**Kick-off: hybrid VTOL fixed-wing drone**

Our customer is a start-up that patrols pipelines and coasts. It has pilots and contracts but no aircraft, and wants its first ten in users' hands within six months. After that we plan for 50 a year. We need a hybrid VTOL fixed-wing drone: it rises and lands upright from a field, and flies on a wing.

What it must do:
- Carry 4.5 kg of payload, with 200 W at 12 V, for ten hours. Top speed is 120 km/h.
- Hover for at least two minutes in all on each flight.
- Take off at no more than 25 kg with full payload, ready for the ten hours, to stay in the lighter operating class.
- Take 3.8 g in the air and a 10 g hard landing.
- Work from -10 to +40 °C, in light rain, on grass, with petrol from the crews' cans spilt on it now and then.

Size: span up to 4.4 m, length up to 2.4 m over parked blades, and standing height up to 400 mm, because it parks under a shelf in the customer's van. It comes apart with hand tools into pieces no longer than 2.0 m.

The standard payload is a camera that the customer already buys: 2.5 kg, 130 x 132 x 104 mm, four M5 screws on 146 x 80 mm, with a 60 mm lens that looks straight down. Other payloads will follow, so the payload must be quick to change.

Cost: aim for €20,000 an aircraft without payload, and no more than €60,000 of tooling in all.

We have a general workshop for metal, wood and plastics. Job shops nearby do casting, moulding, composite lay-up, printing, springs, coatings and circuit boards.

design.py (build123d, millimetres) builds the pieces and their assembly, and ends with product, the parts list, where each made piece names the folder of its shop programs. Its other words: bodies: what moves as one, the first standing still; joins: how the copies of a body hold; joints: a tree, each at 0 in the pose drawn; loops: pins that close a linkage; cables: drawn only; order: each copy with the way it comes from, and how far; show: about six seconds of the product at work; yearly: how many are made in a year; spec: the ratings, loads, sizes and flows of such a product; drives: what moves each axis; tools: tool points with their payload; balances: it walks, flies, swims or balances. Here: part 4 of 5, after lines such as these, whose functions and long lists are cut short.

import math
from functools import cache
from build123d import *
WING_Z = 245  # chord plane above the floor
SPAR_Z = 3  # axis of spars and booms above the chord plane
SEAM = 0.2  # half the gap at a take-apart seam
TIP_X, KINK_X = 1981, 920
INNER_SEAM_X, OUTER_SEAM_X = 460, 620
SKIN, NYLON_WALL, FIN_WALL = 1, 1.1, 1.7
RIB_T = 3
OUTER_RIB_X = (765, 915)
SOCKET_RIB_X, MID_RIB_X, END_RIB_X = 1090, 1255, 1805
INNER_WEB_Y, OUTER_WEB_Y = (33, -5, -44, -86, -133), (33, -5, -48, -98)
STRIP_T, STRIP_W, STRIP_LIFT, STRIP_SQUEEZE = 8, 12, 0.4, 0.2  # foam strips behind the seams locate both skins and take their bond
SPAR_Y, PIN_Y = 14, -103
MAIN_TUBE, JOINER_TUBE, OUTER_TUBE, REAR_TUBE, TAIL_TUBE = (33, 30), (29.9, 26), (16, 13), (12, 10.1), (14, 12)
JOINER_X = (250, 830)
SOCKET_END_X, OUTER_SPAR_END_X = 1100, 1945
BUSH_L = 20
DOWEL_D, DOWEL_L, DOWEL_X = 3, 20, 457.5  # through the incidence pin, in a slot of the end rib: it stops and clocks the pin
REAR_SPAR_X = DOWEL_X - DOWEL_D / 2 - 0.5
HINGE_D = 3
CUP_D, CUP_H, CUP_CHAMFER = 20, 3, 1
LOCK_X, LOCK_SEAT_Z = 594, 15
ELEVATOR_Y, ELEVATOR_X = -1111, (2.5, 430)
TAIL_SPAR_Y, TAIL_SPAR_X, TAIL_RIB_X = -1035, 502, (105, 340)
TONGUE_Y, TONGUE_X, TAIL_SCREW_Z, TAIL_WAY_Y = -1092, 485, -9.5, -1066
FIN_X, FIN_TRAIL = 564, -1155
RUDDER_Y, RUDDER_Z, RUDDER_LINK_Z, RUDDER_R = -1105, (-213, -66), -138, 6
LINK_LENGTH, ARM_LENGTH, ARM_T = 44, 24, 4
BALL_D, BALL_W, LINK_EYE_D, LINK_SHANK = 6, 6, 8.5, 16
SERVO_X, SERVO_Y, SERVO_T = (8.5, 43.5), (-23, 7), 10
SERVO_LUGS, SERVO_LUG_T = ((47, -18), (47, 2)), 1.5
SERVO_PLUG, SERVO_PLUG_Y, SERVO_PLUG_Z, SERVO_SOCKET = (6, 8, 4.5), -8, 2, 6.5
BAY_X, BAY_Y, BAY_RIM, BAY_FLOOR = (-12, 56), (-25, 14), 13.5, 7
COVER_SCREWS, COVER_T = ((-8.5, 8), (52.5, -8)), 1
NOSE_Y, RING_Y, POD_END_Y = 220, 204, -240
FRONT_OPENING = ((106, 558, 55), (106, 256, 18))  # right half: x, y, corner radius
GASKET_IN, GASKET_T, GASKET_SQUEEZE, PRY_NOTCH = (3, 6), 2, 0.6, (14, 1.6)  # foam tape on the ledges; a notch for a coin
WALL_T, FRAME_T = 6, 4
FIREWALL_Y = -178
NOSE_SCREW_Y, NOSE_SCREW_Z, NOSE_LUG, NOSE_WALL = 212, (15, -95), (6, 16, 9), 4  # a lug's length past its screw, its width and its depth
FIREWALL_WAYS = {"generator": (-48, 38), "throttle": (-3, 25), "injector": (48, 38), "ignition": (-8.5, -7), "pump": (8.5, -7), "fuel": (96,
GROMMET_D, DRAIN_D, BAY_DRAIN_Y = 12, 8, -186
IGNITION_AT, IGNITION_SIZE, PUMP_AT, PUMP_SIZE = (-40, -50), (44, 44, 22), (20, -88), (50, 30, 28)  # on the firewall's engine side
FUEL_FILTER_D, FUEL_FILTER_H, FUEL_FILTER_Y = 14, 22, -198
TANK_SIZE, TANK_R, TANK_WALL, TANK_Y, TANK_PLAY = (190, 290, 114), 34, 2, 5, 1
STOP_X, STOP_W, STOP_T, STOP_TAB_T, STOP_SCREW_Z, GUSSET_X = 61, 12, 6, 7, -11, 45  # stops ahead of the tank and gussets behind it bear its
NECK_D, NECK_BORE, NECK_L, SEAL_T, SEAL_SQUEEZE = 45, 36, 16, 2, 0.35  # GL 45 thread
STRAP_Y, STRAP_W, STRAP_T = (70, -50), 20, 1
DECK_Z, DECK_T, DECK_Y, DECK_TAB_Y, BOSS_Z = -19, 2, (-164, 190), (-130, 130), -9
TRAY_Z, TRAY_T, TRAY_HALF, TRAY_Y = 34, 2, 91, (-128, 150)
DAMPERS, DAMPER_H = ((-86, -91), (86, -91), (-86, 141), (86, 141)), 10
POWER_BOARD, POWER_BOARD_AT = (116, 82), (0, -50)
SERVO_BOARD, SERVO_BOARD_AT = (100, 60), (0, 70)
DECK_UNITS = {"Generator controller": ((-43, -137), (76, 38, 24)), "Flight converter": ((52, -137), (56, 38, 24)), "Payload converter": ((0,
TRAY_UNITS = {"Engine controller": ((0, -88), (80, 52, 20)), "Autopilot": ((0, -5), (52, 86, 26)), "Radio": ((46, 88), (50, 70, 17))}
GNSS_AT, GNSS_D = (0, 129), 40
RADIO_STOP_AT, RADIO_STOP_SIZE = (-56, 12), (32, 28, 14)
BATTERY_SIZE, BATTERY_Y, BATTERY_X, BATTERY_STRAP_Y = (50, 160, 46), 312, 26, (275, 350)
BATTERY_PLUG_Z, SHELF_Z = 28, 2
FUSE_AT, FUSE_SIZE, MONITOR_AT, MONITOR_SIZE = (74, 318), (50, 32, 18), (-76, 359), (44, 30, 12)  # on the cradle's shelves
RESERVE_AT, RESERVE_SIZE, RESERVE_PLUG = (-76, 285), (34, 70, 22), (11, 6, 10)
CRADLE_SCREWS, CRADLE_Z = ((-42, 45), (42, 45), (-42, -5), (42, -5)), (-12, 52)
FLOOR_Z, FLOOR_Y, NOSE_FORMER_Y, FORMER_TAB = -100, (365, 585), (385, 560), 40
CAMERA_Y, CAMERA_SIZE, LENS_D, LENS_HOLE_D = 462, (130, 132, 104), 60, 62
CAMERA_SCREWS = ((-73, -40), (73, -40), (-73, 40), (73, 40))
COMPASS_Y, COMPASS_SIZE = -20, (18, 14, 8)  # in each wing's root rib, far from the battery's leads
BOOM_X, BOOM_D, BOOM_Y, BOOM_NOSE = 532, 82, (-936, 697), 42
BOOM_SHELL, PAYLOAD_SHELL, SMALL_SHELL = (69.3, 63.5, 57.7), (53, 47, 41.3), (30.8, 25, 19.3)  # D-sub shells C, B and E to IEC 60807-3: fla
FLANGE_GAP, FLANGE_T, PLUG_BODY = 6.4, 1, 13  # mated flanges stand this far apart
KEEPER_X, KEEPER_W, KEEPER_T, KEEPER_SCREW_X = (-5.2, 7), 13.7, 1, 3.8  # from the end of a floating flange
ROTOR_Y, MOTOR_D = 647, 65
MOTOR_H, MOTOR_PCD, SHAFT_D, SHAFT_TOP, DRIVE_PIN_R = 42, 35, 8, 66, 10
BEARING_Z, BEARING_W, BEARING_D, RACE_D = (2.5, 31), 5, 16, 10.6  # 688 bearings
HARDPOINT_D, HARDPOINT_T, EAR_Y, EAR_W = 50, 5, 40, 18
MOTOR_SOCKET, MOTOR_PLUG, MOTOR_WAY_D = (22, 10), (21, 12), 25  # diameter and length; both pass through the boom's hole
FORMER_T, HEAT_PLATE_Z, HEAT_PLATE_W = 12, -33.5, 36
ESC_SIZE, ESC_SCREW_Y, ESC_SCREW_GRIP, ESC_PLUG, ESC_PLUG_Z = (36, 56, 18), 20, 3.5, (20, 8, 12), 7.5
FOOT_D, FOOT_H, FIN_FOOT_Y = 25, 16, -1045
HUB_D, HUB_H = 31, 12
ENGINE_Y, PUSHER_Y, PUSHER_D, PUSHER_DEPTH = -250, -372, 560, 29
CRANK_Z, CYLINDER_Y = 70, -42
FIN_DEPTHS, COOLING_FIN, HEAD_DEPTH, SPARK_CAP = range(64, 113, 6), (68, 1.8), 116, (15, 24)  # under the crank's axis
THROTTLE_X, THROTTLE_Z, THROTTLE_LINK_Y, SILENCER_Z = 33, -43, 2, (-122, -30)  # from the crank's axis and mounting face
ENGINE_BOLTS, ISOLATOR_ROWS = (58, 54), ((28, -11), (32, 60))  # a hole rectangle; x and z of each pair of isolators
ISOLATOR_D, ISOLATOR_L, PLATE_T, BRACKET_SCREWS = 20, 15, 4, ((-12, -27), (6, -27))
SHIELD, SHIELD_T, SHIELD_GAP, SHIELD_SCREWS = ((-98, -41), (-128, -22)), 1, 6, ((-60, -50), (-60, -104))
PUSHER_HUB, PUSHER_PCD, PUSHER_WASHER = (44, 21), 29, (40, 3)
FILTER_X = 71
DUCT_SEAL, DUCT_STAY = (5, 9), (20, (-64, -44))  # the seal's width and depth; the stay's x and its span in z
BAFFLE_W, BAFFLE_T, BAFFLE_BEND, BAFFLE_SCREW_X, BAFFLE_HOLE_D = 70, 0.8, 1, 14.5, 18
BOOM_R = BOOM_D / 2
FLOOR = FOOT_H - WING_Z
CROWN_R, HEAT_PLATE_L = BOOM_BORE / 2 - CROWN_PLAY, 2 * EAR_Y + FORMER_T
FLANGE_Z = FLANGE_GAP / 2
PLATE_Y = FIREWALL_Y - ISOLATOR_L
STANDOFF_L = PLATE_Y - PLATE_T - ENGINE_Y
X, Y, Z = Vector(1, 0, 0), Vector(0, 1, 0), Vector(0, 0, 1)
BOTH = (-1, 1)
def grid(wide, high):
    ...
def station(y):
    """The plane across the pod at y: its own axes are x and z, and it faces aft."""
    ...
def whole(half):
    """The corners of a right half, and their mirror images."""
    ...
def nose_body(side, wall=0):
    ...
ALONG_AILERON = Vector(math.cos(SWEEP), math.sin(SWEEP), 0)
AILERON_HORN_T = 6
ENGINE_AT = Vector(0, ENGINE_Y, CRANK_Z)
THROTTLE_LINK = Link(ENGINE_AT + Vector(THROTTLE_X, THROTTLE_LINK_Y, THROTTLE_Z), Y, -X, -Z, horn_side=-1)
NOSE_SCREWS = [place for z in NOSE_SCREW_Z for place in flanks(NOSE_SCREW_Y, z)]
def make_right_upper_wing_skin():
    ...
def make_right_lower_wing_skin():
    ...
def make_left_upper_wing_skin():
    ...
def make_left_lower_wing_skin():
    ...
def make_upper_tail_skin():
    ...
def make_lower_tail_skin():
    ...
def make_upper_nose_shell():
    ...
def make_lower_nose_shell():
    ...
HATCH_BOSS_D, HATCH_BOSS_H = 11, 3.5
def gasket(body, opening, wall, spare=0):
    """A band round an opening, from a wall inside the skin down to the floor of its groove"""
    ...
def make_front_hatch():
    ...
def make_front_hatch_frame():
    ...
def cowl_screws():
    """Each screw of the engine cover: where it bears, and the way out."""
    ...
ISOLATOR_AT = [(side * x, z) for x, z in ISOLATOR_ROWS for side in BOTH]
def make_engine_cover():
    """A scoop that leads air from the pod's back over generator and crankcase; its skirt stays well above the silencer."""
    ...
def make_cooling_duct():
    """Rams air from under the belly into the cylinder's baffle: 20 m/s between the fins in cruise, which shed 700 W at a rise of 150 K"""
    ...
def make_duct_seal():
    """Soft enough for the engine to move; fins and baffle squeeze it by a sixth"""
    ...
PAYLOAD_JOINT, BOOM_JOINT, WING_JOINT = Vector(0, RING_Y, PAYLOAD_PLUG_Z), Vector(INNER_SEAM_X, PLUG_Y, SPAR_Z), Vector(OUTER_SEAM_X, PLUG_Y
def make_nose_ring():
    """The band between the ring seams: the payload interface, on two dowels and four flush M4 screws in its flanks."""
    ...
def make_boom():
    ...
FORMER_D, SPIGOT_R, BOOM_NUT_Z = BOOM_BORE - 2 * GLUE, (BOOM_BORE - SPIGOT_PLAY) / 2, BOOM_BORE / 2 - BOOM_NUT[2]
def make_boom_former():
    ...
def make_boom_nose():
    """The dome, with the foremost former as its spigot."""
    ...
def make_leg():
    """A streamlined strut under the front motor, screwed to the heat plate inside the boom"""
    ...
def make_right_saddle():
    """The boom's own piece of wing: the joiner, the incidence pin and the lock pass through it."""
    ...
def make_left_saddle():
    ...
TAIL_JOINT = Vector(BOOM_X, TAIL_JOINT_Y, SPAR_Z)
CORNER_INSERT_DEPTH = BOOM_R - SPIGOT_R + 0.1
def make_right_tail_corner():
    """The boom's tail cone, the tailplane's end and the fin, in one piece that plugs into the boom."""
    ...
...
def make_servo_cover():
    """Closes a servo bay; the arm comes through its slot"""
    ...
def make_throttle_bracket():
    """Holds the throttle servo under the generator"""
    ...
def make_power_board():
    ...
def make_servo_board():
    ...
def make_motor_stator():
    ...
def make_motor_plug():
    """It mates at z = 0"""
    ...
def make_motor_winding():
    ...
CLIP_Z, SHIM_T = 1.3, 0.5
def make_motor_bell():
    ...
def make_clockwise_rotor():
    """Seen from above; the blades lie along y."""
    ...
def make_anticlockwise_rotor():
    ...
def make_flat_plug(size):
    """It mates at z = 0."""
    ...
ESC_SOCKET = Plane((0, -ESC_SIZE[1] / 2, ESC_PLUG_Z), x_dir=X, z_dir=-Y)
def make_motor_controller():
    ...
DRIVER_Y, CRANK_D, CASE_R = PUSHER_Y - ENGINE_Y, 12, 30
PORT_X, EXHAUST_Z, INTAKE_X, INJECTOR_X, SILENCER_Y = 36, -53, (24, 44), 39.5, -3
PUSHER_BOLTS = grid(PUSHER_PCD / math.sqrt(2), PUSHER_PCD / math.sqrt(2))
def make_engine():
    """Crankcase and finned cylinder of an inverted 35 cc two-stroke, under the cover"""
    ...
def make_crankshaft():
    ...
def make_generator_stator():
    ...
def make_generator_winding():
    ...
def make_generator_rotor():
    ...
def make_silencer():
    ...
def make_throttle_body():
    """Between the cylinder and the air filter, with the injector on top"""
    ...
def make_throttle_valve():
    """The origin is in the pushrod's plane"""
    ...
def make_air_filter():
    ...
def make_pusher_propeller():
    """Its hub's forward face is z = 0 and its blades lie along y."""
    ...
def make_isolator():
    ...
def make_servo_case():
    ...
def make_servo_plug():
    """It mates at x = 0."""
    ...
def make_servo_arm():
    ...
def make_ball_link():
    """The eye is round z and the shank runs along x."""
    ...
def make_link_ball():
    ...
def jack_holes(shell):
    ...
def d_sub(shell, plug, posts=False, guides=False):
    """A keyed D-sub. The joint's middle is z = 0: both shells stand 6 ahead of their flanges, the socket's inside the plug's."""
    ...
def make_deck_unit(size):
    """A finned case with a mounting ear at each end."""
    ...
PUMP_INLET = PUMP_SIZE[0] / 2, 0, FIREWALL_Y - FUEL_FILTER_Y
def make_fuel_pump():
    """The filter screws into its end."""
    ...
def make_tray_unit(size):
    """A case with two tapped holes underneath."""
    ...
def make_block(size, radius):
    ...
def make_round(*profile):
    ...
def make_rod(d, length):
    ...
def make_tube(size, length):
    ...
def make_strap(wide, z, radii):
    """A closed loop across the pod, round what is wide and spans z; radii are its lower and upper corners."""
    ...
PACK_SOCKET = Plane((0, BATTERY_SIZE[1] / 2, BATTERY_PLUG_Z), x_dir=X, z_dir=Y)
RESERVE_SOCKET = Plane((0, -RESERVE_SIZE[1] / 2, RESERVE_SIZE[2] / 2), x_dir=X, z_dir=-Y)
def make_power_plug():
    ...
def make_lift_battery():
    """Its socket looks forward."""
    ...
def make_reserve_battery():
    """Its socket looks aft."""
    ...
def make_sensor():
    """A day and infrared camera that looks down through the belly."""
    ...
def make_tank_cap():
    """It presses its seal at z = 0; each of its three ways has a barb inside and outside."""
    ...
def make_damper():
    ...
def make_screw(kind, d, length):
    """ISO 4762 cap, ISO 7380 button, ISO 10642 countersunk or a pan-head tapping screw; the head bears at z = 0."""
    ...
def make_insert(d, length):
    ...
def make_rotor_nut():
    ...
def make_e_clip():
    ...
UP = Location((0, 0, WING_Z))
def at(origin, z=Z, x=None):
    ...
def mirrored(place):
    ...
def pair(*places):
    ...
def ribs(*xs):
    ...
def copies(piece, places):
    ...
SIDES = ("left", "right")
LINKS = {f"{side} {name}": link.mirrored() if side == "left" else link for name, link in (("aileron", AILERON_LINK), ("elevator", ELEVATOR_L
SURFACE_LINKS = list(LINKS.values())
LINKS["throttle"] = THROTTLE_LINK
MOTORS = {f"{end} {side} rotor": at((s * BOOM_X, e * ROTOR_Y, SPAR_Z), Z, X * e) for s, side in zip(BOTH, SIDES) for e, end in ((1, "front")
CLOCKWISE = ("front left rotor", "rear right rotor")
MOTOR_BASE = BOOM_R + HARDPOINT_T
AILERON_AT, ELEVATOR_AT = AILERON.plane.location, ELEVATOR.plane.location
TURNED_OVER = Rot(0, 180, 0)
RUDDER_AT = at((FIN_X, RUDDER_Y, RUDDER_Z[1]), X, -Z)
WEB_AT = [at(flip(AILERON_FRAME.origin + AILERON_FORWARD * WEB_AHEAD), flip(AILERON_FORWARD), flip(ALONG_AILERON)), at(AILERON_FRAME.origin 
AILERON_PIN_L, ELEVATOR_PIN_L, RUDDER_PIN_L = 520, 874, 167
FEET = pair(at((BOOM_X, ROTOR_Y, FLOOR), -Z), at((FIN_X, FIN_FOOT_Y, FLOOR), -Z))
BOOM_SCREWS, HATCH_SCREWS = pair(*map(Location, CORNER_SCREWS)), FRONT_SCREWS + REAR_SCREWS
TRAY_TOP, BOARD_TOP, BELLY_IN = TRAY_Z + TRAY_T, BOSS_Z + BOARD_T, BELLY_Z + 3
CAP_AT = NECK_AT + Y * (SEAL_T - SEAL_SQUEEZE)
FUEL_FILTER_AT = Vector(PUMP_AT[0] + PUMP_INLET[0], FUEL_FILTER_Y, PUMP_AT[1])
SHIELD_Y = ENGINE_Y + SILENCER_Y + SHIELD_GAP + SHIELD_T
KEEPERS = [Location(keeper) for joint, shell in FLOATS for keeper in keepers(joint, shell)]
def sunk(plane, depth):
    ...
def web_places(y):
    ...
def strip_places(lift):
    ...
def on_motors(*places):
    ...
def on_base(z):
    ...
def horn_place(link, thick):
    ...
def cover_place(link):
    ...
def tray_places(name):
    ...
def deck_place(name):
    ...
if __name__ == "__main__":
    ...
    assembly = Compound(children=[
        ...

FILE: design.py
        UP * at(CAP_AT, Y) * make_tank_cap(),  # Tank cap-1
        *copies(make_strap(TANK_SIZE[0], (DECK_Z - TANK_SIZE[2], DECK_Z + DECK_T), (TANK_R, 0.2)), [at((0, y, 0)) for y in STRAP_Y]),  # Tank strap
        *copies(make_tank_stop(), [at((x, 0, 0)) for x, _ in STOP_SCREWS]),  # Tank stop
        *copies(make_screw("button", 4, 12), [at((x, RING_Y + STOP_TAB_T, z), Y) for x, z in STOP_SCREWS]),  # Tank stop screw, thread lock
        UP * at(FUEL_FILTER_AT, X) * make_round((0, -7), (4, -7), (4, 0), (FUEL_FILTER_D / 2, 0), (FUEL_FILTER_D / 2, FUEL_FILTER_H), (2, FUEL_FILTER_H + 2), (2, FUEL_FILTER_H + 9), (0, FUEL_FILTER_H + 9)),  # Fuel filter-1
        UP * at((PUMP_AT[0], FIREWALL_Y, PUMP_AT[1]), -Y) * make_fuel_pump(),  # Fuel pump-1
        *copies(make_screw("cap", 5, 10), [at((x, FIREWALL_Y - 2, z), -Y) for x, z in PUMP_SCREWS]),  # Pump screw, thread lock
        *copies(make_deck_unit(DECK_UNITS["Generator controller"][1]), deck_place("Generator controller")),  # Generator controller
        *copies(make_deck_unit(DECK_UNITS["Flight converter"][1]), deck_place("Flight converter")),  # Flight converter
        *copies(make_deck_unit(DECK_UNITS["Payload converter"][1]), deck_place("Payload converter")),  # Payload converter
        UP * at((*POWER_BOARD_AT, BOSS_Z)) * make_power_board(),  # Power board-1
        UP * at((*SERVO_BOARD_AT, BOSS_Z)) * make_servo_board(),  # Servo board-1
        *copies(make_screw("tapping", 2.9, 9.5), [at((*p, BOARD_TOP)) for p in BOARD_SCREWS] + [at((*p, BOSS_Z + 2)) for p in UNIT_SCREWS] + [at((*p, SHELF_Z + 2)) for p in SHELF_SCREWS]),  # Deck screw
        *copies(make_damper(), [at((*p, TRAY_Z - DAMPER_H)) for p in DAMPERS]),  # Tray damper
        UP * at((0, 0, TRAY_Z)) * make_avionics_tray(),  # Avionics tray-1
        *copies(make_tray_unit(TRAY_UNITS["Autopilot"][1]), tray_places("Autopilot")),  # Autopilot
        *copies(make_tray_unit(TRAY_UNITS["Engine controller"][1]), tray_places("Engine controller")),  # Engine controller
        *copies(make_tray_unit(TRAY_UNITS["Radio"][1]), tray_places("Radio")),  # Radio
        UP * at((*GNSS_AT, TRAY_TOP)) * make_round((0, 0), (GNSS_D / 2, 0), (GNSS_D / 2, 11), (GNSS_D / 2 - 5, 16), (0, 17)),  # Satellite receiver-1
        UP * at((*RADIO_STOP_AT, TRAY_TOP)) * make_block(RADIO_STOP_SIZE, 2),  # Radio stop-1
        *copies(make_screw("button", 3, 6), [at((*p, TRAY_Z), -Z) for p in TRAY_SCREWS] + [at((*p, TRAY_TOP)) for p in DAMPERS]),  # Tray screw, thread lock

        UP * make_battery_cradle(),  # Battery cradle-1
        *copies(make_screw("button", 5, 12), [at((x, RING_Y - WALL_T, z), -Y) for x, z in CRADLE_SCREWS]),  # Cradle screw, thread lock
        *copies(make_lift_battery(), [at((side * BATTERY_X, BATTERY_Y, 0)) for side in BOTH]),  # Lift battery
        *copies(make_power_plug(), [at((side * BATTERY_X, BATTERY_Y, 0)) * Location(PACK_SOCKET) for side in BOTH]),  # Battery plug
        UP * at((*FUSE_AT, SHELF_Z), Z, Y) * make_deck_unit(FUSE_SIZE),  # Main fuse-1
        UP * at((*MONITOR_AT, SHELF_Z), Z, Y) * make_deck_unit(MONITOR_SIZE),  # Cell monitor-1
        UP * at((*RESERVE_AT, SHELF_Z)) * make_reserve_battery(),  # Reserve battery-1
        UP * at((*RESERVE_AT, SHELF_Z)) * Location(RESERVE_SOCKET) * make_flat_plug(RESERVE_PLUG),  # Reserve plug-1
        UP * at((*RESERVE_AT, 0)) * make_strap(RESERVE_SIZE[0], (0, SHELF_Z + RESERVE_SIZE[2]), (0.2, 3)),  # Reserve strap-1
        *copies(make_strap(2 * BATTERY_X + BATTERY_SIZE[0], (-2, BATTERY_SIZE[2]), (0.2, 3)), [at((0, y, 0)) for y in BATTERY_STRAP_Y]),  # Battery strap
        UP * make_nose_ring(),  # Nose ring-1
        UP * make_upper_nose_shell(),  # Upper nose shell-1
        UP * make_lower_nose_shell(),  # Lower nose shell-1
        UP * strip_places(0)[1] * make_nose_strip(),  # Nose strip-1
        UP * make_front_hatch_frame(),  # Front hatch frame-1
        UP * gasket(nose_body, whole(FRONT_OPENING), NYLON_WALL - GASKET_SQUEEZE),  # Front hatch gasket-1
        UP * make_front_hatch(),  # Front hatch-1
        UP * Location(station(NOSE_FORMER_Y[0])) * make_rear_nose_former(),  # Rear nose former-1
        UP * Location(station(NOSE_FORMER_Y[1])) * make_front_nose_former(),  # Front nose former-1
        UP * at((0, 0, FLOOR_Z)) * make_payload_floor(),  # Payload floor-1
        UP * at((0, CAMERA_Y, FLOOR_Z + FRAME_T)) * make_sensor(),  # Camera-1
        *copies(make_round((2.5, -4), (3.25, -4), (3.25, 0), (7.5, 0), (7.5, 1.2), (2.5, 1.2)), [at((x, FIREWALL_Y + WALL_T, z), Y) for x, z in PUMP_SCREWS] + [at((x, CAMERA_Y + y, FLOOR_Z), -Z) for x, y in CAMERA_SCREWS]),  # Tee nut
        *copies(make_screw("countersunk", 4, 10), map(Location, NOSE_SCREWS)),  # Nose screw, nylon patch lock
        *copies(make_screw("cap", 5, 10), [at((x, CAMERA_Y + y, FLOOR_Z + FRAME_T + 4)) for x, y in CAMERA_SCREWS]),  # Camera screw, thread lock
        *copies(make_screw("countersunk", 3, 8), map(Location, HATCH_SCREWS)),  # Hatch screw, nylon patch lock
        *copies(make_insert(3, 5), [at((*p, TRAY_Z - DAMPER_H)) for p in DAMPERS] + [sunk(screw, HATCH_BOSS_H) for screw in HATCH_SCREWS]),  # Insert M3

        *copies(make_round((4, -WALL_T), (GROMMET_D / 2, -WALL_T), (GROMMET_D / 2, 0), (8, 0), (8, 1.5), (4, 1.5)), [at((x, FIREWALL_Y + WALL_T, z), Y) for x, z in FIREWALL_WAYS.values()]),  # Grommet
        *copies(make_isolator(), [at((x, FIREWALL_Y, z), -Y) for x, z in ISOLATOR_AT]),  # Engine isolator
        *copies(make_round((2.65, 0), (5, 0), (5, 1), (2.65, 1)), [at((x, FIREWALL_Y + WALL_T, z), Y) for x, z in ISOLATOR_AT]),  # Firewall washer
        *copies(make_screw("cap", 5, 12), [at((x, FIREWALL_Y + WALL_T + 1, z), Y) for x, z in ISOLATOR_AT]),  # Firewall screw, thread lock
        UP * at((0, PLATE_Y, CRANK_Z), -Y) * make_engine_plate(),  # Engine plate-1
        *copies(make_screw("cap", 5, 10), [at((x, PLATE_Y - PLATE_T, z), -Y) for x, z in ISOLATOR_AT]),  # Isolator screw, thread lock
        *copies(make_engine_standoff(), [at((x, ENGINE_Y, CRANK_Z + z), Y) for x, z in grid(*ENGINE_BOLTS)]),  # Engine standoff
        *copies(make_screw("cap", 5, 14), [at((x, y, CRANK_Z + z), way) for y, way in ((PLATE_Y, Y), (ENGINE_Y - 6, -Y)) for x, z in grid(*ENGINE_BOLTS)]),  # Engine screw, thread lock
        UP * at(ENGINE_AT) * make_engine(),  # Engine-1
        UP * at(ENGINE_AT) * make_crankshaft(),  # Crankshaft-1
        UP * at(ENGINE_AT, Y) * make_generator_stator(),  # Generator stator-1
        UP * at(ENGINE_AT, Y) * make_generator_winding(),  # Generator winding-1
        UP * at(ENGINE_AT, Y) * make_generator_rotor(),  # Generator rotor-1
        UP * at(ENGINE_AT) * make_silencer(),  # Silencer-1
        UP * at((0, SHIELD_Y, CRANK_Z), -Y) * make_heat_shield(),  # Heat shield-1
        *copies(make_screw("button", 4, 6), [at((x, SHIELD_Y, CRANK_Z + z), Y) for x, z in SHIELD_SCREWS]),  # Shield screw, thread lock
        UP * at(ENGINE_AT) * make_cylinder_baffle(),  # Cylinder baffle-1
        *copies(make_screw("button", 4, 6), [at(ENGINE_AT + (x, y, -HEAD_DEPTH - BAFFLE_T), -Z) for x, y in BAFFLE_SCREWS]),  # Baffle screw, thread lock
        UP * make_cooling_duct(),  # Cooling duct-1
        UP * make_duct_seal(),  # Duct seal-1
        UP * at(ENGINE_AT) * make_throttle_body(),  # Throttle body-1
        UP * at(THROTTLE_LINK.hinge, -THROTTLE_LINK.axis, THROTTLE_LINK.out) * make_throttle_valve(),  # Throttle valve-1
        UP * at(ENGINE_AT + (FILTER_X, 0, THROTTLE_Z)) * make_air_filter(),  # Air filter-1
        UP * make_throttle_bracket(),  # Throttle bracket-1
        *copies(make_screw("button", 3, 6), [at((x, PLATE_Y - PLATE_T - 2.5, CRANK_Z + z), -Y) for x, z in BRACKET_SCREWS]),  # Bracket screw, thread lock
        UP * at((IGNITION_AT[0], FIREWALL_Y, IGNITION_AT[1]), -Y) * make_block(IGNITION_SIZE, 2),  # Ignition unit-1
        UP * make_engine_cover(),  # Engine cover-1
        *copies(make_screw("tapping", 2.9, 9.5), [at(p, way) for p, way in cowl_screws()]),  # Cover screw
        UP * at((0, PUSHER_Y, CRANK_Z), Y, Z) * make_pusher_propeller(),  # Pusher propeller-1
        UP * at((0, PUSHER_Y - PUSHER_HUB[1], CRANK_Z), -Y) * make_propeller_washer(),  # Propeller washer-1
        *copies(make_screw("cap", 5, 35), [at((x, PUSHER_Y - PUSHER_HUB[1] - PUSHER_WASHER[1], CRANK_Z + z), -Y) for x, z in PUSHER_BOLTS]),  # Propeller screw, thread lock

        *copies(make_boom(), pair(at((BOOM_X, 0, SPAR_Z)))),  # Boom
        UP * make_left_saddle(),  # Left saddle-1
        UP * make_right_saddle(),  # Right saddle-1
        *copies(make_boom_nose(), pair(at((BOOM_X, ROTOR_Y + EAR_Y, SPAR_Z)))),  # Boom nose
        *copies(make_boom_former(), pair(*(at((BOOM_X, y, SPAR_Z)) for y in (ROTOR_Y - EAR_Y, EAR_Y - ROTOR_Y, -EAR_Y - ROTOR_Y)))),  # Boom former
        *copies(make_heat_plate(), MOTORS.values()),  # Heat plate
        *copies(make_boom_nut(), on_motors(*(Pos(0, ear * EAR_Y, 0) for ear in BOTH))),  # Boom nut
        *copies(make_screw("button", 5, 8), pair(*(at((BOOM_X, ear * EAR_Y - ROTOR_Y, SPAR_Z - BOOM_R), -Z) for ear in BOTH))),  # Heat plate screw, thread lock
        *copies(make_motor_controller(), on_motors(Pos(0, 0, HEAT_PLATE_Z))),  # Motor controller
        *copies(make_flat_plug(ESC_PLUG), on_motors(Pos(0, 0, HEAT_PLATE_Z) * Location(ESC_SOCKET))),  # Controller plug
        *copies(make_screw("button", 3, 8), on_motors(*(at((0, end * ESC_SCREW_Y, HEAT_PLATE_Z - ESC_SCREW_GRIP), -Z) for end in BOTH))),  # Controller screw, thread lock
        *copies(make_motor_hardpoint(), MOTORS.values()),  # Motor hardpoint
        *copies(make_screw("cap", 5, 14), on_motors(*(Pos(0, ear * EAR_Y, MOTOR_BASE) for ear in BOTH))),  # Hardpoint screw, thread lock
        *copies(make_screw("button", 4, 8), on_motors(*(at((x, y, MOTOR_BASE - MOTOR_SCREW_GRIP), -Z) for x, y in MOTOR_BOLTS))),  # Motor screw, thread lock
        *copies(make_motor_stator(), on_base(0)),  # Motor stator
        *copies(make_motor_winding(), on_base(0)),  # Motor winding
        *copies(make_motor_plug(), on_base(-MOTOR_SOCKET[1])),  # Motor plug
        *copies(make_motor_bell(), on_base(0)),  # Motor bell
        *copies(make_tube((BEARING_D, RACE_D + 0.4), BEARING_W), on_motors(*(Pos(0, 0, MOTOR_BASE + z) for z in BEARING_Z))),  # Bearing outer ring
        *copies(make_tube((RACE_D, SHAFT_D), BEARING_W), on_motors(*(Pos(0, 0, MOTOR_BASE + z) for z in BEARING_Z))),  # Bearing inner ring
        *copies(make_tube((10.5, SHAFT_D + 0.1), SHIM_T), on_base(BEARING_Z[0] - SHIM_T)),  # Motor shim
        *copies(make_e_clip(), on_base(CLIP_Z)),  # Motor clip
        *copies(make_clockwise_rotor(), [MOTORS[name] * Pos(0, 0, MOTOR_BASE + MOTOR_H) for name in MOTORS if name in CLOCKWISE]),  # Clockwise propeller
        *copies(make_anticlockwise_rotor(), [MOTORS[name] * Pos(0, 0, MOTOR_BASE + MOTOR_H) for name in MOTORS if name not in CLOCKWISE]),  # Anticlockwise propeller
        *copies(make_tube((16, 8.4), 1.6), on_base(MOTOR_H + HUB_H)),  # Hub washer
        *copies(make_rotor_nut(), on_base(MOTOR_H + HUB_H + 1.6)),  # Hub nut
        *copies(make_leg(), pair(at((BOOM_X, ROTOR_Y, SPAR_Z)))),  # Leg
        *copies(make_screw("button", 5, 12), pair(*(at((BOOM_X, ROTOR_Y + ear * EAR_Y, SPAR_Z - BOOM_R - 4), -Z) for ear in BOTH))),  # Leg screw, thread lock
        *copies(make_round((2.2, 0), (FOOT_D / 2, 0), (FOOT_D / 2 - 1.5, FOOT_H), (4.5, FOOT_H), (4.5, 2.5), (2.2, 2.5)), FEET),  # Foot
        *copies(make_screw("button", 4, 8), [foot * Pos(0, 0, 2.5) for foot in FEET]),  # Foot screw, thread lock
        *copies(make_insert(5, 7), [at((x, RING_Y, z), -Y) for x, z in CRADLE_SCREWS]),  # Insert M5
        *copies(make_insert(4, 6), FEET + [sunk(Plane(screw), CORNER_INSERT_DEPTH) for screw in BOOM_SCREWS] + pair(at((TONGUE_X, TONGUE_Y, -5), -Z)) + [sunk(screw, NOSE_WALL) for screw in NOSE_SCREWS] + [at((x, RING_Y, z), Y) for x, z in STOP_SCREWS]),  # Insert M4
        *copies(d_sub(BOOM_SHELL, False), pair(at(BOOM_JOINT, -X, -Y))),  # Boom socket
        *copies(d_sub(BOOM_SHELL, True, guides=True), pair(at(BOOM_JOINT, X, Y))),  # Boom plug
        *copies(d_sub(SMALL_SHELL, False, guides=True), pair(at(WING_JOINT, -X, -Y))),  # Wing socket
        *copies(d_sub(SMALL_SHELL, False, posts=True), pair(at(TAIL_JOINT, -Y, X))),  # Tail socket
        *copies(d_sub(SMALL_SHELL, True), pair(at(WING_JOINT, X, Y), at(TAIL_JOINT, Y, -X))),  # Signal plug
        *copies(make_screw("cap", 3, 6), pair(*(at(TAIL_JOINT + (x, FLANGE_Z + FLANGE_T, 0), Y) for x in jack_holes(SMALL_SHELL)))),  # Jack screw, nylon patch lock
        UP * at(PAYLOAD_JOINT, -Y, X) * d_sub(PAYLOAD_SHELL, False),  # Payload socket-1
        UP * at(PAYLOAD_JOINT, Y, -X) * d_sub(PAYLOAD_SHELL, True, guides=True),  # Payload plug-1
        *copies(make_plug_keeper(), KEEPERS),  # Plug keeper
        *copies(make_screw("tapping", 2.2, 6.5), [keeper * Pos(KEEPER_SCREW_X, 0, KEEPER_T) for keeper in KEEPERS]),  # Keeper screw

        *copies(make_tube(JOINER_TUBE, JOINER_X[1] - JOINER_X[0]), pair(at((JOINER_X[0], SPAR_Y, SPAR_Z), X))),  # Wing joiner
        *copies(make_tube(MAIN_TUBE, SOCKET_END_X - OUTER_SEAM_X - SEAM), pair(at((OUTER_SEAM_X + SEAM, SPAR_Y, SPAR_Z), X))),  # Socket tube
        *copies(make_tube(OUTER_TUBE, OUTER_SPAR_END_X - JOINER_X[1] - 0.5), pair(at((JOINER_X[1] + 0.5, SPAR_Y, SPAR_Z), X))),  # Outer spar
        *copies(make_spar_bush(), pair(*(at((x, SPAR_Y, SPAR_Z), X) for x in (JOINER_X[0] - BUSH_L - 0.5, JOINER_X[1] + 0.5, SOCKET_END_X - BUSH_L)))),  # Spar bush
        UP * make_left_root_rib(),  # Left root rib-1
        UP * make_right_root_rib(),  # Right root rib-1
        *copies(make_block(COMPASS_SIZE, 0.5), pair(at((OUTER_SEAM_X + SEAM, COMPASS_Y, SPAR_Z), X, Y))),  # Compass
        *copies(make_outer_rib(), ribs(*OUTER_RIB_X)),  # Outer rib
        *copies(make_socket_rib(), ribs(SOCKET_RIB_X)),  # Socket rib
        *copies(make_middle_rib(), ribs(MID_RIB_X)),  # Middle rib
        *copies(make_inner_hinge_rib(), ribs(HINGE_RIB_X[0])),  # Inner hinge rib
        UP * make_left_aileron_servo_rib(),  # Left aileron servo rib-1
        UP * make_right_aileron_servo_rib(),  # Right aileron servo rib-1
        *copies(make_aileron_rib(), ribs(END_RIB_X)),  # Aileron rib
        *copies(make_outer_hinge_rib(), ribs(HINGE_RIB_X[1])),  # Outer hinge rib
        *copies(make_tip_rib(), ribs(TIP_X - RIB_T)),  # Tip rib
        *copies(make_aileron_web(), WEB_AT),  # Aileron web
        *copies(make_outer_web(OUTER_WEB_Y[0]), web_places(OUTER_WEB_Y[0])),  # Outer web A

        *copies(make_outer_web(OUTER_WEB_Y[1]), web_places(OUTER_WEB_Y[1])),  # Outer web B
        *copies(make_outer_web(OUTER_WEB_Y[2]), web_places(OUTER_WEB_Y[2])),  # Outer web C
        *copies(make_outer_web(OUTER_WEB_Y[3]), web_places(OUTER_WEB_Y[3])),  # Outer web D
        *copies(make_outer_edge_strip(), strip_places(STRIP_LIFT)),  # Outer edge strip
        UP * make_left_upper_wing_skin(),  # Left upper wing skin-1
        UP * make_right_upper_wing_skin(),  # Right upper wing skin-1
        UP * make_left_lower_wing_skin(),  # Left lower wing skin-1
        UP * make_right_lower_wing_skin(),  # Right lower wing skin-1
        UP * mirrored(AILERON_AT) * make_left_upper_aileron_skin(),  # Left upper aileron skin-1
        UP * AILERON_AT * make_right_upper_aileron_skin(),  # Right upper aileron skin-1
        UP * mirrored(AILERON_AT) * make_left_lower_aileron_skin(),  # Left lower aileron skin-1
        UP * AILERON_AT * make_right_lower_aileron_skin(),  # Right lower aileron skin-1
        UP * make_left_aileron_horn_rib(),  # Left aileron horn rib-1
        UP * make_right_aileron_horn_rib(),  # Right aileron horn rib-1
        *copies(make_aileron_root_rib(), [mirrored(AILERON_AT) * TURNED_OVER, AILERON_AT]),  # Aileron root rib
        *copies(make_aileron_tip_rib(), [mirrored(AILERON_AT) * TURNED_OVER, AILERON_AT]),  # Aileron tip rib
        *copies(make_rod(HINGE_D, AILERON_PIN_L), pair(at(AILERON_FRAME.origin - ALONG_AILERON * 5, ALONG_AILERON, Z))),  # Aileron hinge pin
        *copies(make_aileron_horn(), [horn_place(link, AILERON_HORN_T) for link in SURFACE_LINKS[:2]]),  # Aileron horn
        *copies(make_cup_washer(), pair(at((LOCK_X, PIN_Y, LOCK_SEAT_Z)), at(AILERON_CUP))),  # Cup washer
        *copies(make_screw("countersunk", 4, 20), pair(at((LOCK_X, PIN_Y, LOCK_SEAT_Z + CUP_H)))),  # Wing lock screw, nylon patch lock
        *copies(make_screw("countersunk", 4, 12), pair(at(AILERON_CUP + Z * CUP_H))),  # Horn screw, nylon patch lock

        UP * at((-TAIL_SPAR_X, TAIL_SPAR_Y, 0), X) * make_tube(TAIL_TUBE, 2 * TAIL_SPAR_X),  # Tail spar-1
        UP * make_tail_centre_rib(),  # Tail centre rib-1
        *copies(make_tail_rib(), ribs(*TAIL_RIB_X)),  # Tail rib
        UP * make_left_elevator_servo_rib(),  # Left elevator servo rib-1
        UP * make_right_elevator_servo_rib(),  # Right elevator servo rib-1
        *copies(make_tail_hinge_rib(), ribs(TAIL_HINGE_RIB_X)),  # Tail hinge rib
        UP * make_left_tail_end_rib(),  # Left tail end rib-1
        UP * make_right_tail_end_rib(),  # Right tail end rib-1
        UP * Location(station(TAIL_WEB_FRONT)) * make_tail_web(),  # Tail web-1
        UP * strip_places(0)[1] * make_tail_edge_strip(),  # Tail edge strip-1
        UP * make_upper_tail_skin(),  # Upper tail skin-1
        UP * make_lower_tail_skin(),  # Lower tail skin-1
        UP * mirrored(ELEVATOR_AT) * make_left_upper_elevator_skin(),  # Left upper elevator skin-1
        UP * ELEVATOR_AT * make_right_upper_elevator_skin(),  # Right upper elevator skin-1
        UP * mirrored(ELEVATOR_AT) * make_left_lower_elevator_skin(),  # Left lower elevator skin-1
        UP * ELEVATOR_AT * make_right_lower_elevator_skin(),  # Right lower elevator skin-1
        UP * make_left_elevator_horn_rib(),  # Left elevator horn rib-1
        UP * make_right_elevator_horn_rib(),  # Right elevator horn rib-1
        *copies(make_elevator_rib(), [place * Pos(x, 0, 0) for place in (mirrored(ELEVATOR_AT) * TURNED_OVER, ELEVATOR_AT) for x in (0, ELEVATOR.length - FLAP_RIB_T)]),  # Elevator rib
        UP * at((-ELEVATOR_PIN_L / 2, ELEVATOR_Y, 0), X) * make_rod(HINGE_D, ELEVATOR_PIN_L),  # Elevator hinge pin-1
        UP * make_left_tail_corner(),  # Left tail corner-1
        UP * make_right_tail_corner(),  # Right tail corner-1
        UP * mirrored(RUDDER_AT) * make_left_rudder(),  # Left rudder-1
        UP * RUDDER_AT * make_right_rudder(),  # Right rudder-1
        *copies(make_rod(HINGE_D, RUDDER_PIN_L), pair(at((FIN_X, RUDDER_Y, FLOOR + 1)))),  # Rudder hinge pin
        *copies(make_tail_horn(), [horn_place(link, ARM_T) for link in SURFACE_LINKS[2:]]),  # Tail horn
        *copies(make_screw("countersunk", 4, 12), pair(at((TONGUE_X, TONGUE_Y, TAIL_SCREW_Z), -Z))),  # Tailplane screw, nylon patch lock
        *copies(make_screw("button", 4, 8), BOOM_SCREWS),  # Boom screw, thread lock

        *copies(make_servo_case(), [Location(link.plane()) for link in SURFACE_LINKS]),  # Servo case
        UP * Location(THROTTLE_LINK.plane()) * make_servo_case(),  # Throttle servo case-1
        *copies(make_servo_arm(), [at(link.servo, -link.out, link.axis) for link in SURFACE_LINKS]),  # Servo arm
        UP * at(THROTTLE_LINK.servo, -THROTTLE_LINK.out, THROTTLE_LINK.axis) * make_servo_arm(),  # Throttle servo arm-1
        *copies(make_servo_plug(), [at(link.at(SERVO_X[1], SERVO_PLUG_Y, SERVO_PLUG_Z), link.out, link.axis) for link in LINKS.values()]),  # Servo plug
        *copies(make_screw("tapping", 2.2, 6.5), [at(link.at(x, y, SERVO_LUG_T / 2), link.out) for link in LINKS.values() for x, y in SERVO_LUGS]),  # Servo screw
        *copies(make_servo_cover(), [cover_place(link) for link in SURFACE_LINKS]),  # Servo cover
        *copies(make_screw("tapping", 2.2, 6.5), [at(link.at(x, y, BAY_RIM + COVER_T), link.out) for link in SURFACE_LINKS for x, y in COVER_SCREWS]),  # Servo cover screw
        *copies(make_round((0, -30), (1.5, -30), (1.5, 0), (0, 0)), [at(link.pins[0] - link.forward * 7, link.forward, link.axis) for link in LINKS.values()]),  # Pushrod
        *copies(make_ball_link(), [at(pin, link.axis, link.forward * way) for link in LINKS.values() for pin, way in zip(link.pins, BOTH)]),  # Ball link
        *copies(make_link_ball(), [at(pin, link.axis) for link in LINKS.values() for pin in link.pins]),  # Link ball
        *copies(make_screw("button", 3, 10), [at(pin + side * BALL_W / 2, side) for link in LINKS.values() for pin, side in zip(link.pins, link.heads)]),  # Link screw, nylon patch lock
    ])


# ---------------------------------------------------------------- pieces

GREY, NYLON, DARK, ANODISED = "#b0b0ad paint", "#dcdad2 plastic", "#392f2b paint", "#c3c7cc anodised aluminium"


def made(material, finish, *names, **more):
    return {name: {"folder": name.lower().replace(" ", "_"), "material": material, "finish": finish, **more} for name in names}


def handed(*names):
    return [f"{side} {name}" for name in names for side in ("Left", "Right")]


def bought(what, finish, material, grams, **more):
    return {"bought": what, "finish": finish, "material": material, "grams": round(grams, 1), **more}


def standard(what, *names, **more):
    return {name: {"bought": what, **more} for name in names}


def carbon(size, length):
    name = f"carbon fibre tube {size[0]:.0f} x {size[1]:.0f}" if size[1] else f"carbon fibre rod {size[0]}"
    return bought(f"{name}, {length:.0f} long", "#1e1e20 plastic", "carbon fibre", math.pi / 4 * (size[0] ** 2 - size[1] ** 2) * length * 0.00155)


PITCH = {3: 0.5, 4: 0.7, 5: 0.8, 8: 1.25, NECK_D: 4}


def threads(d, starts, way, length, male=False):
    return [{"male": male, "d": d, "pitch": PITCH[d], "from": list(Vector(p)), "to": list(Vector(p) + way * length)} for p in starts]


def bush(start, end):
    return [{"male": True, "d": 6, "pitch": 0.75, "from": [0, 0, start], "to": [0, 0, end]}]


def tray_unit(name, what, finish, grams):
    return {name: bought(what, finish, "aluminium", grams, threads=threads(3, base_holes(TRAY_UNITS[name][1]), Z, 6))}


LIFT_MOTOR = "brushless outrunner motor 5525, 180 rpm/V, 44 V, 2.4 kW, with Hall sensors, an index sensor, a keyed socket and two shielded 688 bearings"
ENGINE = "single cylinder two-stroke engine 35 cc, 2.2 kW, with injection, crank position sensor, silencer, air filter and a starter motor with Hall and index sensors that generates 500 W from 4,600 rpm"
SERVO = "sealed wing servo 12 V, 2 N m, 250:1 metal gears, with position sensor"
THROTTLE_SERVO = "sealed throttle servo 12 V, 0.6 N m, 60 degrees in 0.1 s, metal gears, with position sensor"
BLACK, METAL = "#1c1c1e plastic", "#c3c7cc paint"
ARM_THREAD = threads(3, [(BALL_W / 2, 0, -ARM_LENGTH)], X, ARM_T)
INNER_WEBS, OUTER_WEBS = [f"Inner web {letter}" for letter in "ABCDE"], [f"Outer web {letter}" for letter in "ABCD"]

PIECES = {
    **made("PC", GREY, "Upper centre shell", "Lower centre shell"),
    **made("ASA", GREY, "Upper nose shell", "Lower nose shell", "Upper tail skin", "Lower tail skin", *handed(*(f"{half} {name} skin" for name in ("wing", "aileron", "elevator") for half in ("upper", "lower")))),
    **made("PA12", GREY, "Front hatch", "Rear hatch", "Rear fairing", "Arming panel", "Arming cap", "Belly panel", "Flank cup", "Nose ring", "Boom nose", "Leg", "Cooling duct", *handed("saddle", "tail corner", "rudder")),
    **made("PA12", DARK, "Engine cover"),
    **made("PA12", NYLON, "Front hatch frame", "Rear hatch frame", "Payload bulkhead", "Equipment deck", "Battery cradle", "Tank stop", "Pitot mount", "Throttle bracket", "Boom former", "Spar bush", "Tail centre rib",
           "Aileron root rib", "Aileron tip rib", "Elevator rib", *handed("inner end rib", "root rib", "tail end rib", "aileron servo rib", "elevator servo rib", "aileron horn rib", "elevator horn rib")),
    **made("plywood", "plywood", "Keel rib", "Front spar frame", "Rear spar frame", "Front nose former", "Rear nose former", "Payload floor", "Inner rib", "Outer rib", "Socket rib",
           "Middle rib", "Inner hinge rib", "Aileron rib", "Outer hinge rib", "Tail rib", "Tail hinge rib"),
    **made("foam", "white foam", *INNER_WEBS, *OUTER_WEBS, "Aileron web", "Tail web", "Inner edge strip", "Outer edge strip", "Tail edge strip", "Nose strip"),
    **made("plywood", GREY, "Tip rib", "Firewall"),
    **made("phenolic laminate", "#5b4630 plastic", "Avionics tray"),
    **made("HDPE", "#eceae0 plastic", "Fuel tank", threads=threads(NECK_D, [(0, NECK_END, 0)], -Y, NECK_L - 2, True)),
    **made("aluminium 6061-T6", GREY, "Boom", "Motor hardpoint", "Servo cover"),
    **made("aluminium 6061-T6", "aluminium", "Heat shield", "Plug keeper"),
    **made("aluminium 5052-H32", "aluminium", "Cylinder baffle"),
    **made("aluminium 6061-T6", "aluminium", "Heat plate", threads=threads(5, [(0, ear * EAR_Y, HEAT_PLATE_Z) for ear in BOTH], -Z, CROWN_R + HEAT_PLATE_Z)),
    **made("aluminium 6061-T6", "aluminium", "Boom nut", threads=threads(5, [(0, 0, BOOM_NUT_Z)], Z, CROWN_R - BOOM_NUT_Z)),
    **made("aluminium 6061-T6", ANODISED, "Cup washer", "Tail horn", "Aileron horn"),
    **made("aluminium 6061-T6", "#392f2b anodised aluminium", "Propeller washer"),
    **made("aluminium 6061-T6", ANODISED, "Engine plate", threads=threads(3, BRACKET_SCREWS, Z, PLATE_T)),
    **made("aluminium 6061-T6", ANODISED, "Engine standoff", threads=threads(5, [(0, 0, 0)], Z, STANDOFF_THREAD) + threads(5, [(0, 0, STANDOFF_L)], -Z, STANDOFF_THREAD)),
    **made("aluminium 7075-T6", ANODISED, "Incidence pin"),
    **made("FR4", "green", "Power board", "Servo board"),

    "Centre spar": carbon(MAIN_TUBE, 2 * INNER_SEAM_X),
    "Rear spar": carbon(REAR_TUBE, 2 * REAR_SPAR_X),
    "Wing joiner": carbon(JOINER_TUBE, JOINER_X[1] - JOINER_X[0]),
    "Socket tube": carbon(MAIN_TUBE, SOCKET_END_X - OUTER_SEAM_X),
    "Outer spar": carbon(OUTER_TUBE, OUTER_SPAR_END_X - JOINER_X[1]),
    "Tail spar": carbon(TAIL_TUBE, 2 * TAIL_SPAR_X),
    "Aileron hinge pin": carbon((HINGE_D, 0), AILERON_PIN_L),
    "Elevator hinge pin": carbon((HINGE_D, 0), ELEVATOR_PIN_L),
    "Rudder hinge pin": carbon((HINGE_D, 0), RUDDER_PIN_L),

    "Motor stator": bought(LIFT_MOTOR, "#4a4e52 paint", "steel", 190, threads=threads(4, MOTOR_BOLTS, Z, 6.5)),
    "Motor winding": bought(LIFT_MOTOR, "copper", "copper", 92),
    "Motor bell": bought(LIFT_MOTOR, "#53595a paint", "steel", 170, threads=threads(8, [(0, 0, SHAFT_TOP)], -Z, 14, True)),
    "Bearing outer ring": bought(LIFT_MOTOR, "steel", "steel", 2.5),
    "Bearing inner ring": bought(LIFT_MOTOR, "steel", "steel", 1.5),
    "Motor shim": bought(LIFT_MOTOR, "brass", "brass", 0.1),
    "Motor clip": bought(LIFT_MOTOR, "blackened steel", "steel", 0.4),
    "Clockwise propeller": bought("carbon propeller 24 x 8 inch, clockwise", "#1c242b plastic", "carbon fibre", 78),
    "Anticlockwise propeller": bought("carbon propeller 24 x 8 inch, anticlockwise", "#1c242b plastic", "carbon fibre", 78),
    "Motor controller": bought("brushless motor controller 52 V 60 A, with current limit, stop without a signal, and blade parking from an index sensor", BLACK, "aluminium", 70, threads=threads(3, [(0, end * ESC_SCREW_Y, 0) for end in BOTH], Z, 6)),
    "Motor plug": bought("latching motor plug, 3 x 60 A and six signal contacts", BLACK, "PA6", 10),
    "Controller plug": bought("latching plug, 2 x 60 A and two signal contacts", BLACK, "PA6", 6),
    "Lift battery": bought("hard-case lithium-polymer battery 22.2 V 5.5 Ah 40 C, with cell taps, thermistor, protection in its charging path and 180 A socket", "#27467d plastic", "plastic", 820),
    "Reserve battery": bought("hard-case lithium-polymer battery 11.1 V 1.3 Ah 20 C, with protection, thermistor and 30 A socket", "#27467d plastic", "plastic", 115),

    "Engine": bought(ENGINE, METAL, "aluminium", 760, threads=threads(4, [(x, y, -HEAD_DEPTH) for x, y in BAFFLE_SCREWS], Z, 7)),
    "Crankshaft": bought(ENGINE, "steel", "steel", 210, threads=threads(5, [(x, DRIVER_Y, z) for x, z in PUSHER_BOLTS], Y, 12)),
    "Generator stator": bought(ENGINE, "steel", "steel", 150),
    "Generator winding": bought(ENGINE, "copper", "copper", 65),
    "Generator rotor": bought(ENGINE, BLACK, "steel", 135),
    "Silencer": bought(ENGINE, METAL, "aluminium", 170, threads=threads(4, [(x, SILENCER_Y + SHIELD_GAP, z) for x, z in SHIELD_SCREWS], -Y, SHIELD_GAP)),
    "Throttle body": bought(ENGINE, METAL, "aluminium", 45),
    "Throttle valve": bought(ENGINE, "brass", "brass", 12, threads=threads(3, [(ARM_LENGTH, 0, BALL_W / 2)], Z, ARM_T)),
    "Air filter": bought(ENGINE, METAL, "aluminium", 55),
    "Pusher propeller": bought("carbon pusher propeller 22 x 12 inch", "#392f2b plastic", "carbon fibre", 115),
    "Engine isolator": bought("rubber isolator 20 x 15, M5 both ends", "black rubber", "rubber NBR", 12, threads=threads(5, [(0, 0, 0)], Z, 6.6) + threads(5, [(0, 0, ISOLATOR_L)], -Z, 6.6)),
    "Ignition unit": bought("capacitor-discharge ignition unit 12 V", METAL, "aluminium", 85),
    "Fuel pump": bought("fuel pump 12 V 6 W with 3 bar regulator", METAL, "aluminium", 90, threads=threads(8, [PUMP_INLET], -X, 8)),
    "Fuel filter": bought("screw-in fuel filter M8, for 3 mm hose", "aluminium", "aluminium", 10, threads=threads(8, [(0, 0, 0)], -Z, 7, True)),
    "Tank cap": bought("GL 45 screw cap with three barbed ways for 3 mm hose", BLACK, "PP", 16, threads=threads(NECK_D, [(0, 0, 0)], -Z, 14)),
    "Cap seal": bought(f"flat seal {NECK_D - 1} x {NECK_BORE} x {SEAL_T}, FKM", "black rubber", "rubber FKM", 2),
    "Grommet": bought("top-hat grommet 12 x 8", "black rubber", "rubber NBR", 0.8),
    "Fuel fitting": bought("fuelling and vent valve for 3 mm hose, with M6 x 0.75 bush", "aluminium", "aluminium", 5, threads=bush(0, -9)),
    **{f"{end} hatch gasket": bought("soft foam tape 3 x 2, self-adhesive", "black foam", "foam", 1) for end in ("Front", "Rear")},
    "Duct seal": bought(f"FKM sponge strip {DUCT_SEAL[0]} x {DUCT_SEAL[1]}, for 200 C", "black rubber", "rubber FKM", 4),
    "Tank strap": bought("hook-and-loop strap 20 wide", "black fabric", "fabric", 9),
    "Battery strap": bought("hook-and-loop strap 20 wide", "black fabric", "fabric", 5),
    "Reserve strap": bought("hook-and-loop strap 20 wide", "black fabric", "fabric", 2),

    "Generator controller": bought("starter-generator controller and charger 50 V 500 W, with propeller parking from an index sensor", BLACK, "aluminium", 130),
    "Cell monitor": bought("monitor and balancer for 12 lithium cells, 50 V, with two thermistor inputs and CAN", BLACK, "plastic", 30),
    "Flight converter": bought("dual-redundant DC converter, two inputs of 36 to 60 V, 12 V 2 x 120 W out through ideal diodes", BLACK, "aluminium", 95),
    "Payload converter": bought("DC converter 36 to 60 V in, 12 V 200 W out, with short-circuit cut-off", BLACK, "aluminium", 95),
    **tray_unit("Autopilot", "autopilot 5 V with inertial unit, barometer and CAN", "#c8641e paint", 110),
    **tray_unit("Engine controller", "engine control unit 12 V", "#8d1f1f paint", 80),
    **tray_unit("Radio", "data radio 12 V 8 W, with serial and Ethernet ports", "#35383c paint", 60),
    "Satellite receiver": bought("satellite receiver 5 V", BLACK, "plastic", 28),
    "Radio stop": bought("radio stop receiver 12 V with built-in antenna, two latching contacts that keep their state without supply, and a hand-held remote that shows it", BLACK, "plastic", 20),
    "Compass": bought("potted three-axis magnetometer 5 V", BLACK, "plastic", 3),
    "Antenna": bought("stub antenna with M6 x 0.75 bush", BLACK, "plastic", 10, threads=bush(0, -9)),
    "Rangefinder": bought("laser height rangefinder 5 V", BLACK, "plastic", 12),
    "Pitot probe": bought("pitot-static probe on a mast, with its own pressure sensor, 5 V, CAN", "aluminium", "aluminium", 16),
    "Camera": bought("day and infrared camera 12 V 30 W", "#35383c paint", "aluminium", 2500),
    "Ignition switch": bought("sealed locking toggle switch 12 V 5 A with M6 x 0.75 bush", BLACK, "plastic", 6, threads=bush(5, -3)),
    **standard("ISO4035 M6x0.75", "Panel nut"),
    "Battery plug": bought("two-pole battery plug 180 A, 300 A for seconds, with nine signal contacts", BLACK, "PA6", 28),
    "Reserve plug": bought("two-pole battery plug 30 A", BLACK, "PA6", 2),
    "Main fuse": bought("MIDI fuses 150 A and 30 A, 58 V, in a two-way screw-down holder", BLACK, "plastic", 50),
    "Arming socket": bought("anti-spark socket 180 A, 300 A for seconds, with two signal contacts", BLACK, "PA6", 28),
    "Arming plug": bought("shorting plug 180 A, 300 A for seconds, with two signal contacts", BLACK, "PA6", 26),
    "Boom socket": bought("D-sub 21WA4 socket, 4 x 70 A and 17 signal contacts", "steel", "PBT", 22),
    "Boom plug": bought("D-sub 21WA4 plug with guide pins, 4 x 70 A and 17 signal contacts", "steel", "PBT", 23),
    "Wing socket": bought("D-sub 9 socket with guide pins, 7.5 A a contact", "steel", "PBT", 7),
    "Tail socket": bought("D-sub 9 socket with M3 screw-lock posts, 7.5 A a contact", "steel", "PBT", 8, threads=threads(3, [(x, 0, -FLANGE_Z) for x in jack_holes(SMALL_SHELL)], Z, FLANGE_GAP)),
    "Payload socket": bought("D-sub 25 socket, 7.5 A a contact", "steel", "PBT", 11),
    "Payload plug": bought("D-sub 25 plug with guide pins, 7.5 A a contact", "steel", "PBT", 12),
    "Signal plug": bought("D-sub 9 plug, 7.5 A a contact", "steel", "PBT", 6),
    "Tray damper": bought("rubber damper 10 x 10, M3 stud and M3 socket", "black rubber", "rubber", 2, threads=threads(3, [(0, 0, 0)], -Z, 5, True) + threads(3, [(0, 0, DAMPER_H)], -Z, 5)),
    "Foot": bought(f"screw-on rubber foot {FOOT_D} x {FOOT_H} with steel washer", "black rubber", "rubber EPDM", 8),

    "Servo case": bought(SERVO, "#8d1f1f paint", "aluminium", 26),
    "Servo arm": bought(SERVO, "aluminium", "aluminium", 4, threads=ARM_THREAD),
    "Throttle servo case": bought(THROTTLE_SERVO, BLACK, "aluminium", 24),
    "Throttle servo arm": bought(THROTTLE_SERVO, "aluminium", "aluminium", 4, threads=ARM_THREAD),
    "Servo plug": bought("latching three-pole servo plug 3 A", BLACK, "PA6", 0.4),
    "Ball link": bought("self-locking nylon ball link M3", BLACK, "PA6", 0.6, threads=threads(3, [(LINK_SHANK, 0, 0)], -X, 9.8)),
    "Link ball": bought("self-locking nylon ball link M3", "brass", "brass", 0.6),
    **standard("ROD M3x30", "Pushrod"),

    **standard("ISO7380 M3x6", "Tray screw, thread lock", "Bracket screw, thread lock"),
    **standard("ISO7380 M3x8", "Controller screw, thread lock"),
    **standard("ISO7380 M3x10", "Link screw, nylon patch lock"),
    **standard("ISO7380 M4x6", "Shield screw, thread lock", "Baffle screw, thread lock"),
    **standard("ISO7380 M4x8", "Motor screw, thread lock", "Foot screw, thread lock", "Boom screw, thread lock"),
    **standard("ISO7380 M4x12", "Tank stop screw, thread lock"),
    **standard("ISO7380 M5x8", "Heat plate screw, thread lock"),
    **standard("ISO7380 M5x12", "Leg screw, thread lock", "Cradle screw, thread lock"),
    **standard("ISO4762 M3x6", "Jack screw, nylon patch lock"),
    **standard("ISO4762 M5x10", "Isolator screw, thread lock", "Camera screw, thread lock", "Pump screw, thread lock"),
    **standard("ISO4762 M5x12", "Firewall screw, thread lock"),
    **standard("ISO4762 M5x14", "Hardpoint screw, thread lock", "Engine screw, thread lock"),
    **standard("ISO4762 M5x35", "Propeller screw, thread lock"),
    **standard("ISO10642 M3x8", "Hatch screw, nylon patch lock", finish="stainless steel"),
    **standard("ISO10642 M4x10", "Nose screw, nylon patch lock", finish="stainless steel"),
    **standard("ISO10642 M4x12", "Horn screw, nylon patch lock", "Tailplane screw, nylon patch lock", finish="stainless steel"),
    **standard("ISO10642 M4x20", "Wing lock screw, nylon patch lock", finish="stainless steel"),
    **standard("TAPPING 2.2x6.5", "Servo screw", "Servo cover screw", "Keeper screw"),
    **standard("TAPPING 2.9x9.5", "Deck screw", "Cover screw"),
    **standard("INSERT M3x5", "Insert M3"),
    **standard("INSERT M4x6", "Insert M4"),
    **standard("INSERT M5x7", "Insert M5"),
    **standard("ISO7089 M5", "Firewall washer"),
    **standard(f"ISO2338 {DOWEL_D}x{DOWEL_L}", "Stop dowel"),
    **standard("ISO7089 M8", "Hub washer", finish="blackened steel"),
    **standard("ISO7040 M8", "Hub nut", finish="blackened steel"),
    "Tee nut": bought("pronged tee nut M5 x 4", "zinc steel", "steel", 2, threads=threads(5, [(0, 0, 1.2)], -Z, 5.2)),
}


# ---------------------------------------------------------------- what moves, what is joined, and the order of assembly


def n(name, *numbers):
    return [f"{name}-{k}" for k in numbers or (1,)]


def run(name, first, last):
    return n(name, *range(first, last + 1))


def share(name, each, k):
    """The copies of name that belong to the k-th side, motor or linkage, counted from 0."""
    return run(name, k * each + 1, (k + 1) * each)


def spot(p):
    return [round(v, 3) for v in Vector(p) + Z * WING_Z]


def joined(how, some, others):
    return [[a, b, how] for a in some for b in others]


def put(copies, way, travel, **more):
    return {"put": copies, "from": [round(v, 5) for v in way], "travel": travel, **more}


def first(copies):
    return {"put": copies}


def built(name, steps, way, travel):
    return [{"group": name, "steps": steps}, put(["@" + name], way, travel)]


BODIES, JOINTS, LOOPS, DRIVES, JOINS = {"airframe": n("Equipment deck")}, [], [], [], []


def hinge(name, body, p, axis, on="airframe", **more):
    BODIES[name] = body
    JOINTS.append({"name": name, "type": "hinge", "on": on, "moves": name, "at": spot(p), "axis": [round(v, 6) for v in axis], **more})


def propeller(k):
    name = list(MOTORS)[k]
    return n("Clockwise propeller" if name in CLOCKWISE else "Anticlockwise propeller", k // 2 + 1)


# Each rotor lifts 75 N at 5,400 rpm and 2 N m, and 107 N at 6,500 rpm and 2.8 N m: at their rating they hover the 29.5 kg that the airframe is rated for
for k, (name, place) in enumerate(MOTORS.items()):
    spinning = [copy for piece in ("Motor bell", "Motor shim", "Motor clip", "Hub washer", "Hub nut") for copy in n(piece, k + 1)] + share("Bearing inner ring", 2, k) + propeller(k)
    hinge(name, spinning, place.position + Z * (MOTOR_BASE + MOTOR_H / 2), -Z if name in CLOCKWISE else Z)
    DRIVES.append({"joint": name, "by": n("Motor stator", k + 1) + n("Motor bell", k + 1), "rated": 2, "peak": 2.8, "speed": 6500 * 6})

# The pusher takes 1.3 N m at 4,400 rpm in cruise, beside the generator's 1 N m, and 2.2 N m at 6,200 rpm and 120 km/h; standing, it gives 108 N at 5,600 rpm
# It stands level for take-off and landing, 300 above the floor: the starter-generator starts it in the hover, and brakes and parks it before the descent
# It is warmed up on a hard pad, where its tips clear by 32, or on the crew's stand, 65 higher; they sink by 3 for each g
hinge("pusher", n("Crankshaft") + n("Generator rotor") + n("Pusher propeller") + n("Propeller washer") + run("Propeller screw, thread lock", 1, 4), ENGINE_AT - Y * 60, -Y)
DRIVES.append({"joint": "pusher", "by": n("Engine") + n("Crankshaft"), "rated": 2.5, "peak": 3.5, "speed": 7000 * 6})


def servo(k):
    """Case and arm of the k-th linkage's servo."""
    return n("Servo case", k + 1) + n("Servo arm", k + 1) if k < len(SURFACE_LINKS) else n("Throttle servo case") + n("Throttle servo arm")


def flap_pieces(name):
    """The skins of an aileron or elevator, upper first, and its ribs, the horn's first."""
    side, kind = name.capitalize().split()
    k = SIDES.index(side.lower())
    ends = share("Elevator rib", 2, k) if kind == "elevator" else n("Aileron root rib", k + 1) + n("Aileron tip rib", k + 1)
    return n(f"{side} upper {kind} skin") + n(f"{side} lower {kind} skin"), n(f"{side} {kind} horn rib") + ends


def flap_steps(name):
    skins, ribs = flap_pieces(name)
    JOINS.extend(joined("glue", ribs, skins) + joined("glue", skins[:1], skins[1:]))
    return [first(skins[1:]), put(ribs, Z, 20), put(skins[:1], Z, 20)]


for k, (name, link) in enumerate(LINKS.items()):
    balls, screws = share("Link ball", 2, k), share("Link screw, nylon patch lock", 2, k)
    if name == "throttle":
        surface, throw = n("Throttle valve"), 40
    elif "rudder" in name:
        surface, throw = n("Tail horn", k - 1) + n(name.capitalize()), 25
    elif "elevator" in name:
        surface, throw = n("Tail horn", k - 1) + flap_pieces(name)[1] + flap_pieces(name)[0], 25
    else:
        surface, throw = n("Aileron horn", k + 1) + flap_pieces(name)[1] + flap_pieces(name)[0] + n("Cup washer", 2 * k + 2) + n("Horn screw, nylon patch lock", k + 1), 20
    JOINS += joined("glue", surface[:1], surface[1:2])
    axis = link.axis if link.axis.X + link.axis.Z > 0 else -link.axis
    hinge(name, surface + balls[1:] + screws[1:], link.hinge, axis, range=[-throw, throw])
    hinge(f"{name} servo", servo(k)[1:] + balls[:1] + screws[:1], link.servo, axis)
    hinge(f"{name} pushrod", n("Pushrod", k + 1) + share("Ball link", 2, k), link.pins[0], axis, on=f"{name} servo")
    LOOPS.append({"between": [f"{name} pushrod", name], "at": spot(link.pins[1]), "axis": [round(v, 6) for v in axis]})
    rated, peak, speed = (0.3, 0.6, 600) if name == "throttle" else (1, 2, 400)
    DRIVES.append({"joint": name, "by": servo(k), "rated": rated, "peak": peak, "speed": speed})


def servo_steps(k):
    """The servo is plugged in outside its bay, on the lead's slack."""
    link, plug = list(LINKS.values())[k], n("Servo plug", k + 1)
    JOINS.extend(joined("press", plug, servo(k)[:1]))
    steps = [*built(f"servo {k + 1}", [first(servo(k)), put(plug, link.axis, 10)], link.out, 30), put(share("Servo screw", 2, k), link.out, 25)]
    return steps + ([put(n("Servo cover", k + 1), link.out, 20), put(share("Servo cover screw", 2, k), link.out, 10)] if link in SURFACE_LINKS else [])


def pushrod_steps(k):
    """The pushrod with its ball links, the screw at the servo, and the screw at the horn."""
    name, link = list(LINKS.items())[k]
    ends = [put([eye, ball], link.forward * way, 12) for eye, ball, way in zip(share("Ball link", 2, k), share("Link ball", 2, k), (1, -1))]
    screws = [put([screw], side, 12) for screw, side in zip(share("Link screw, nylon patch lock", 2, k), link.heads)]
    return [*built(f"{name} linkage", [first(n("Pushrod", k + 1)), *ends], -link.axis, 10), *screws]


CENTRE_SHELLS, NOSE_SHELLS, TAIL_SKINS = (n(f"Upper {name}") + n(f"Lower {name}") for name in ("centre shell", "nose shell", "tail skin"))
KEELS, WALLS, FRAMES = n("Keel rib", 1, 2), n("Payload bulkhead") + n("Firewall"), n("Front spar frame") + n("Rear spar frame")
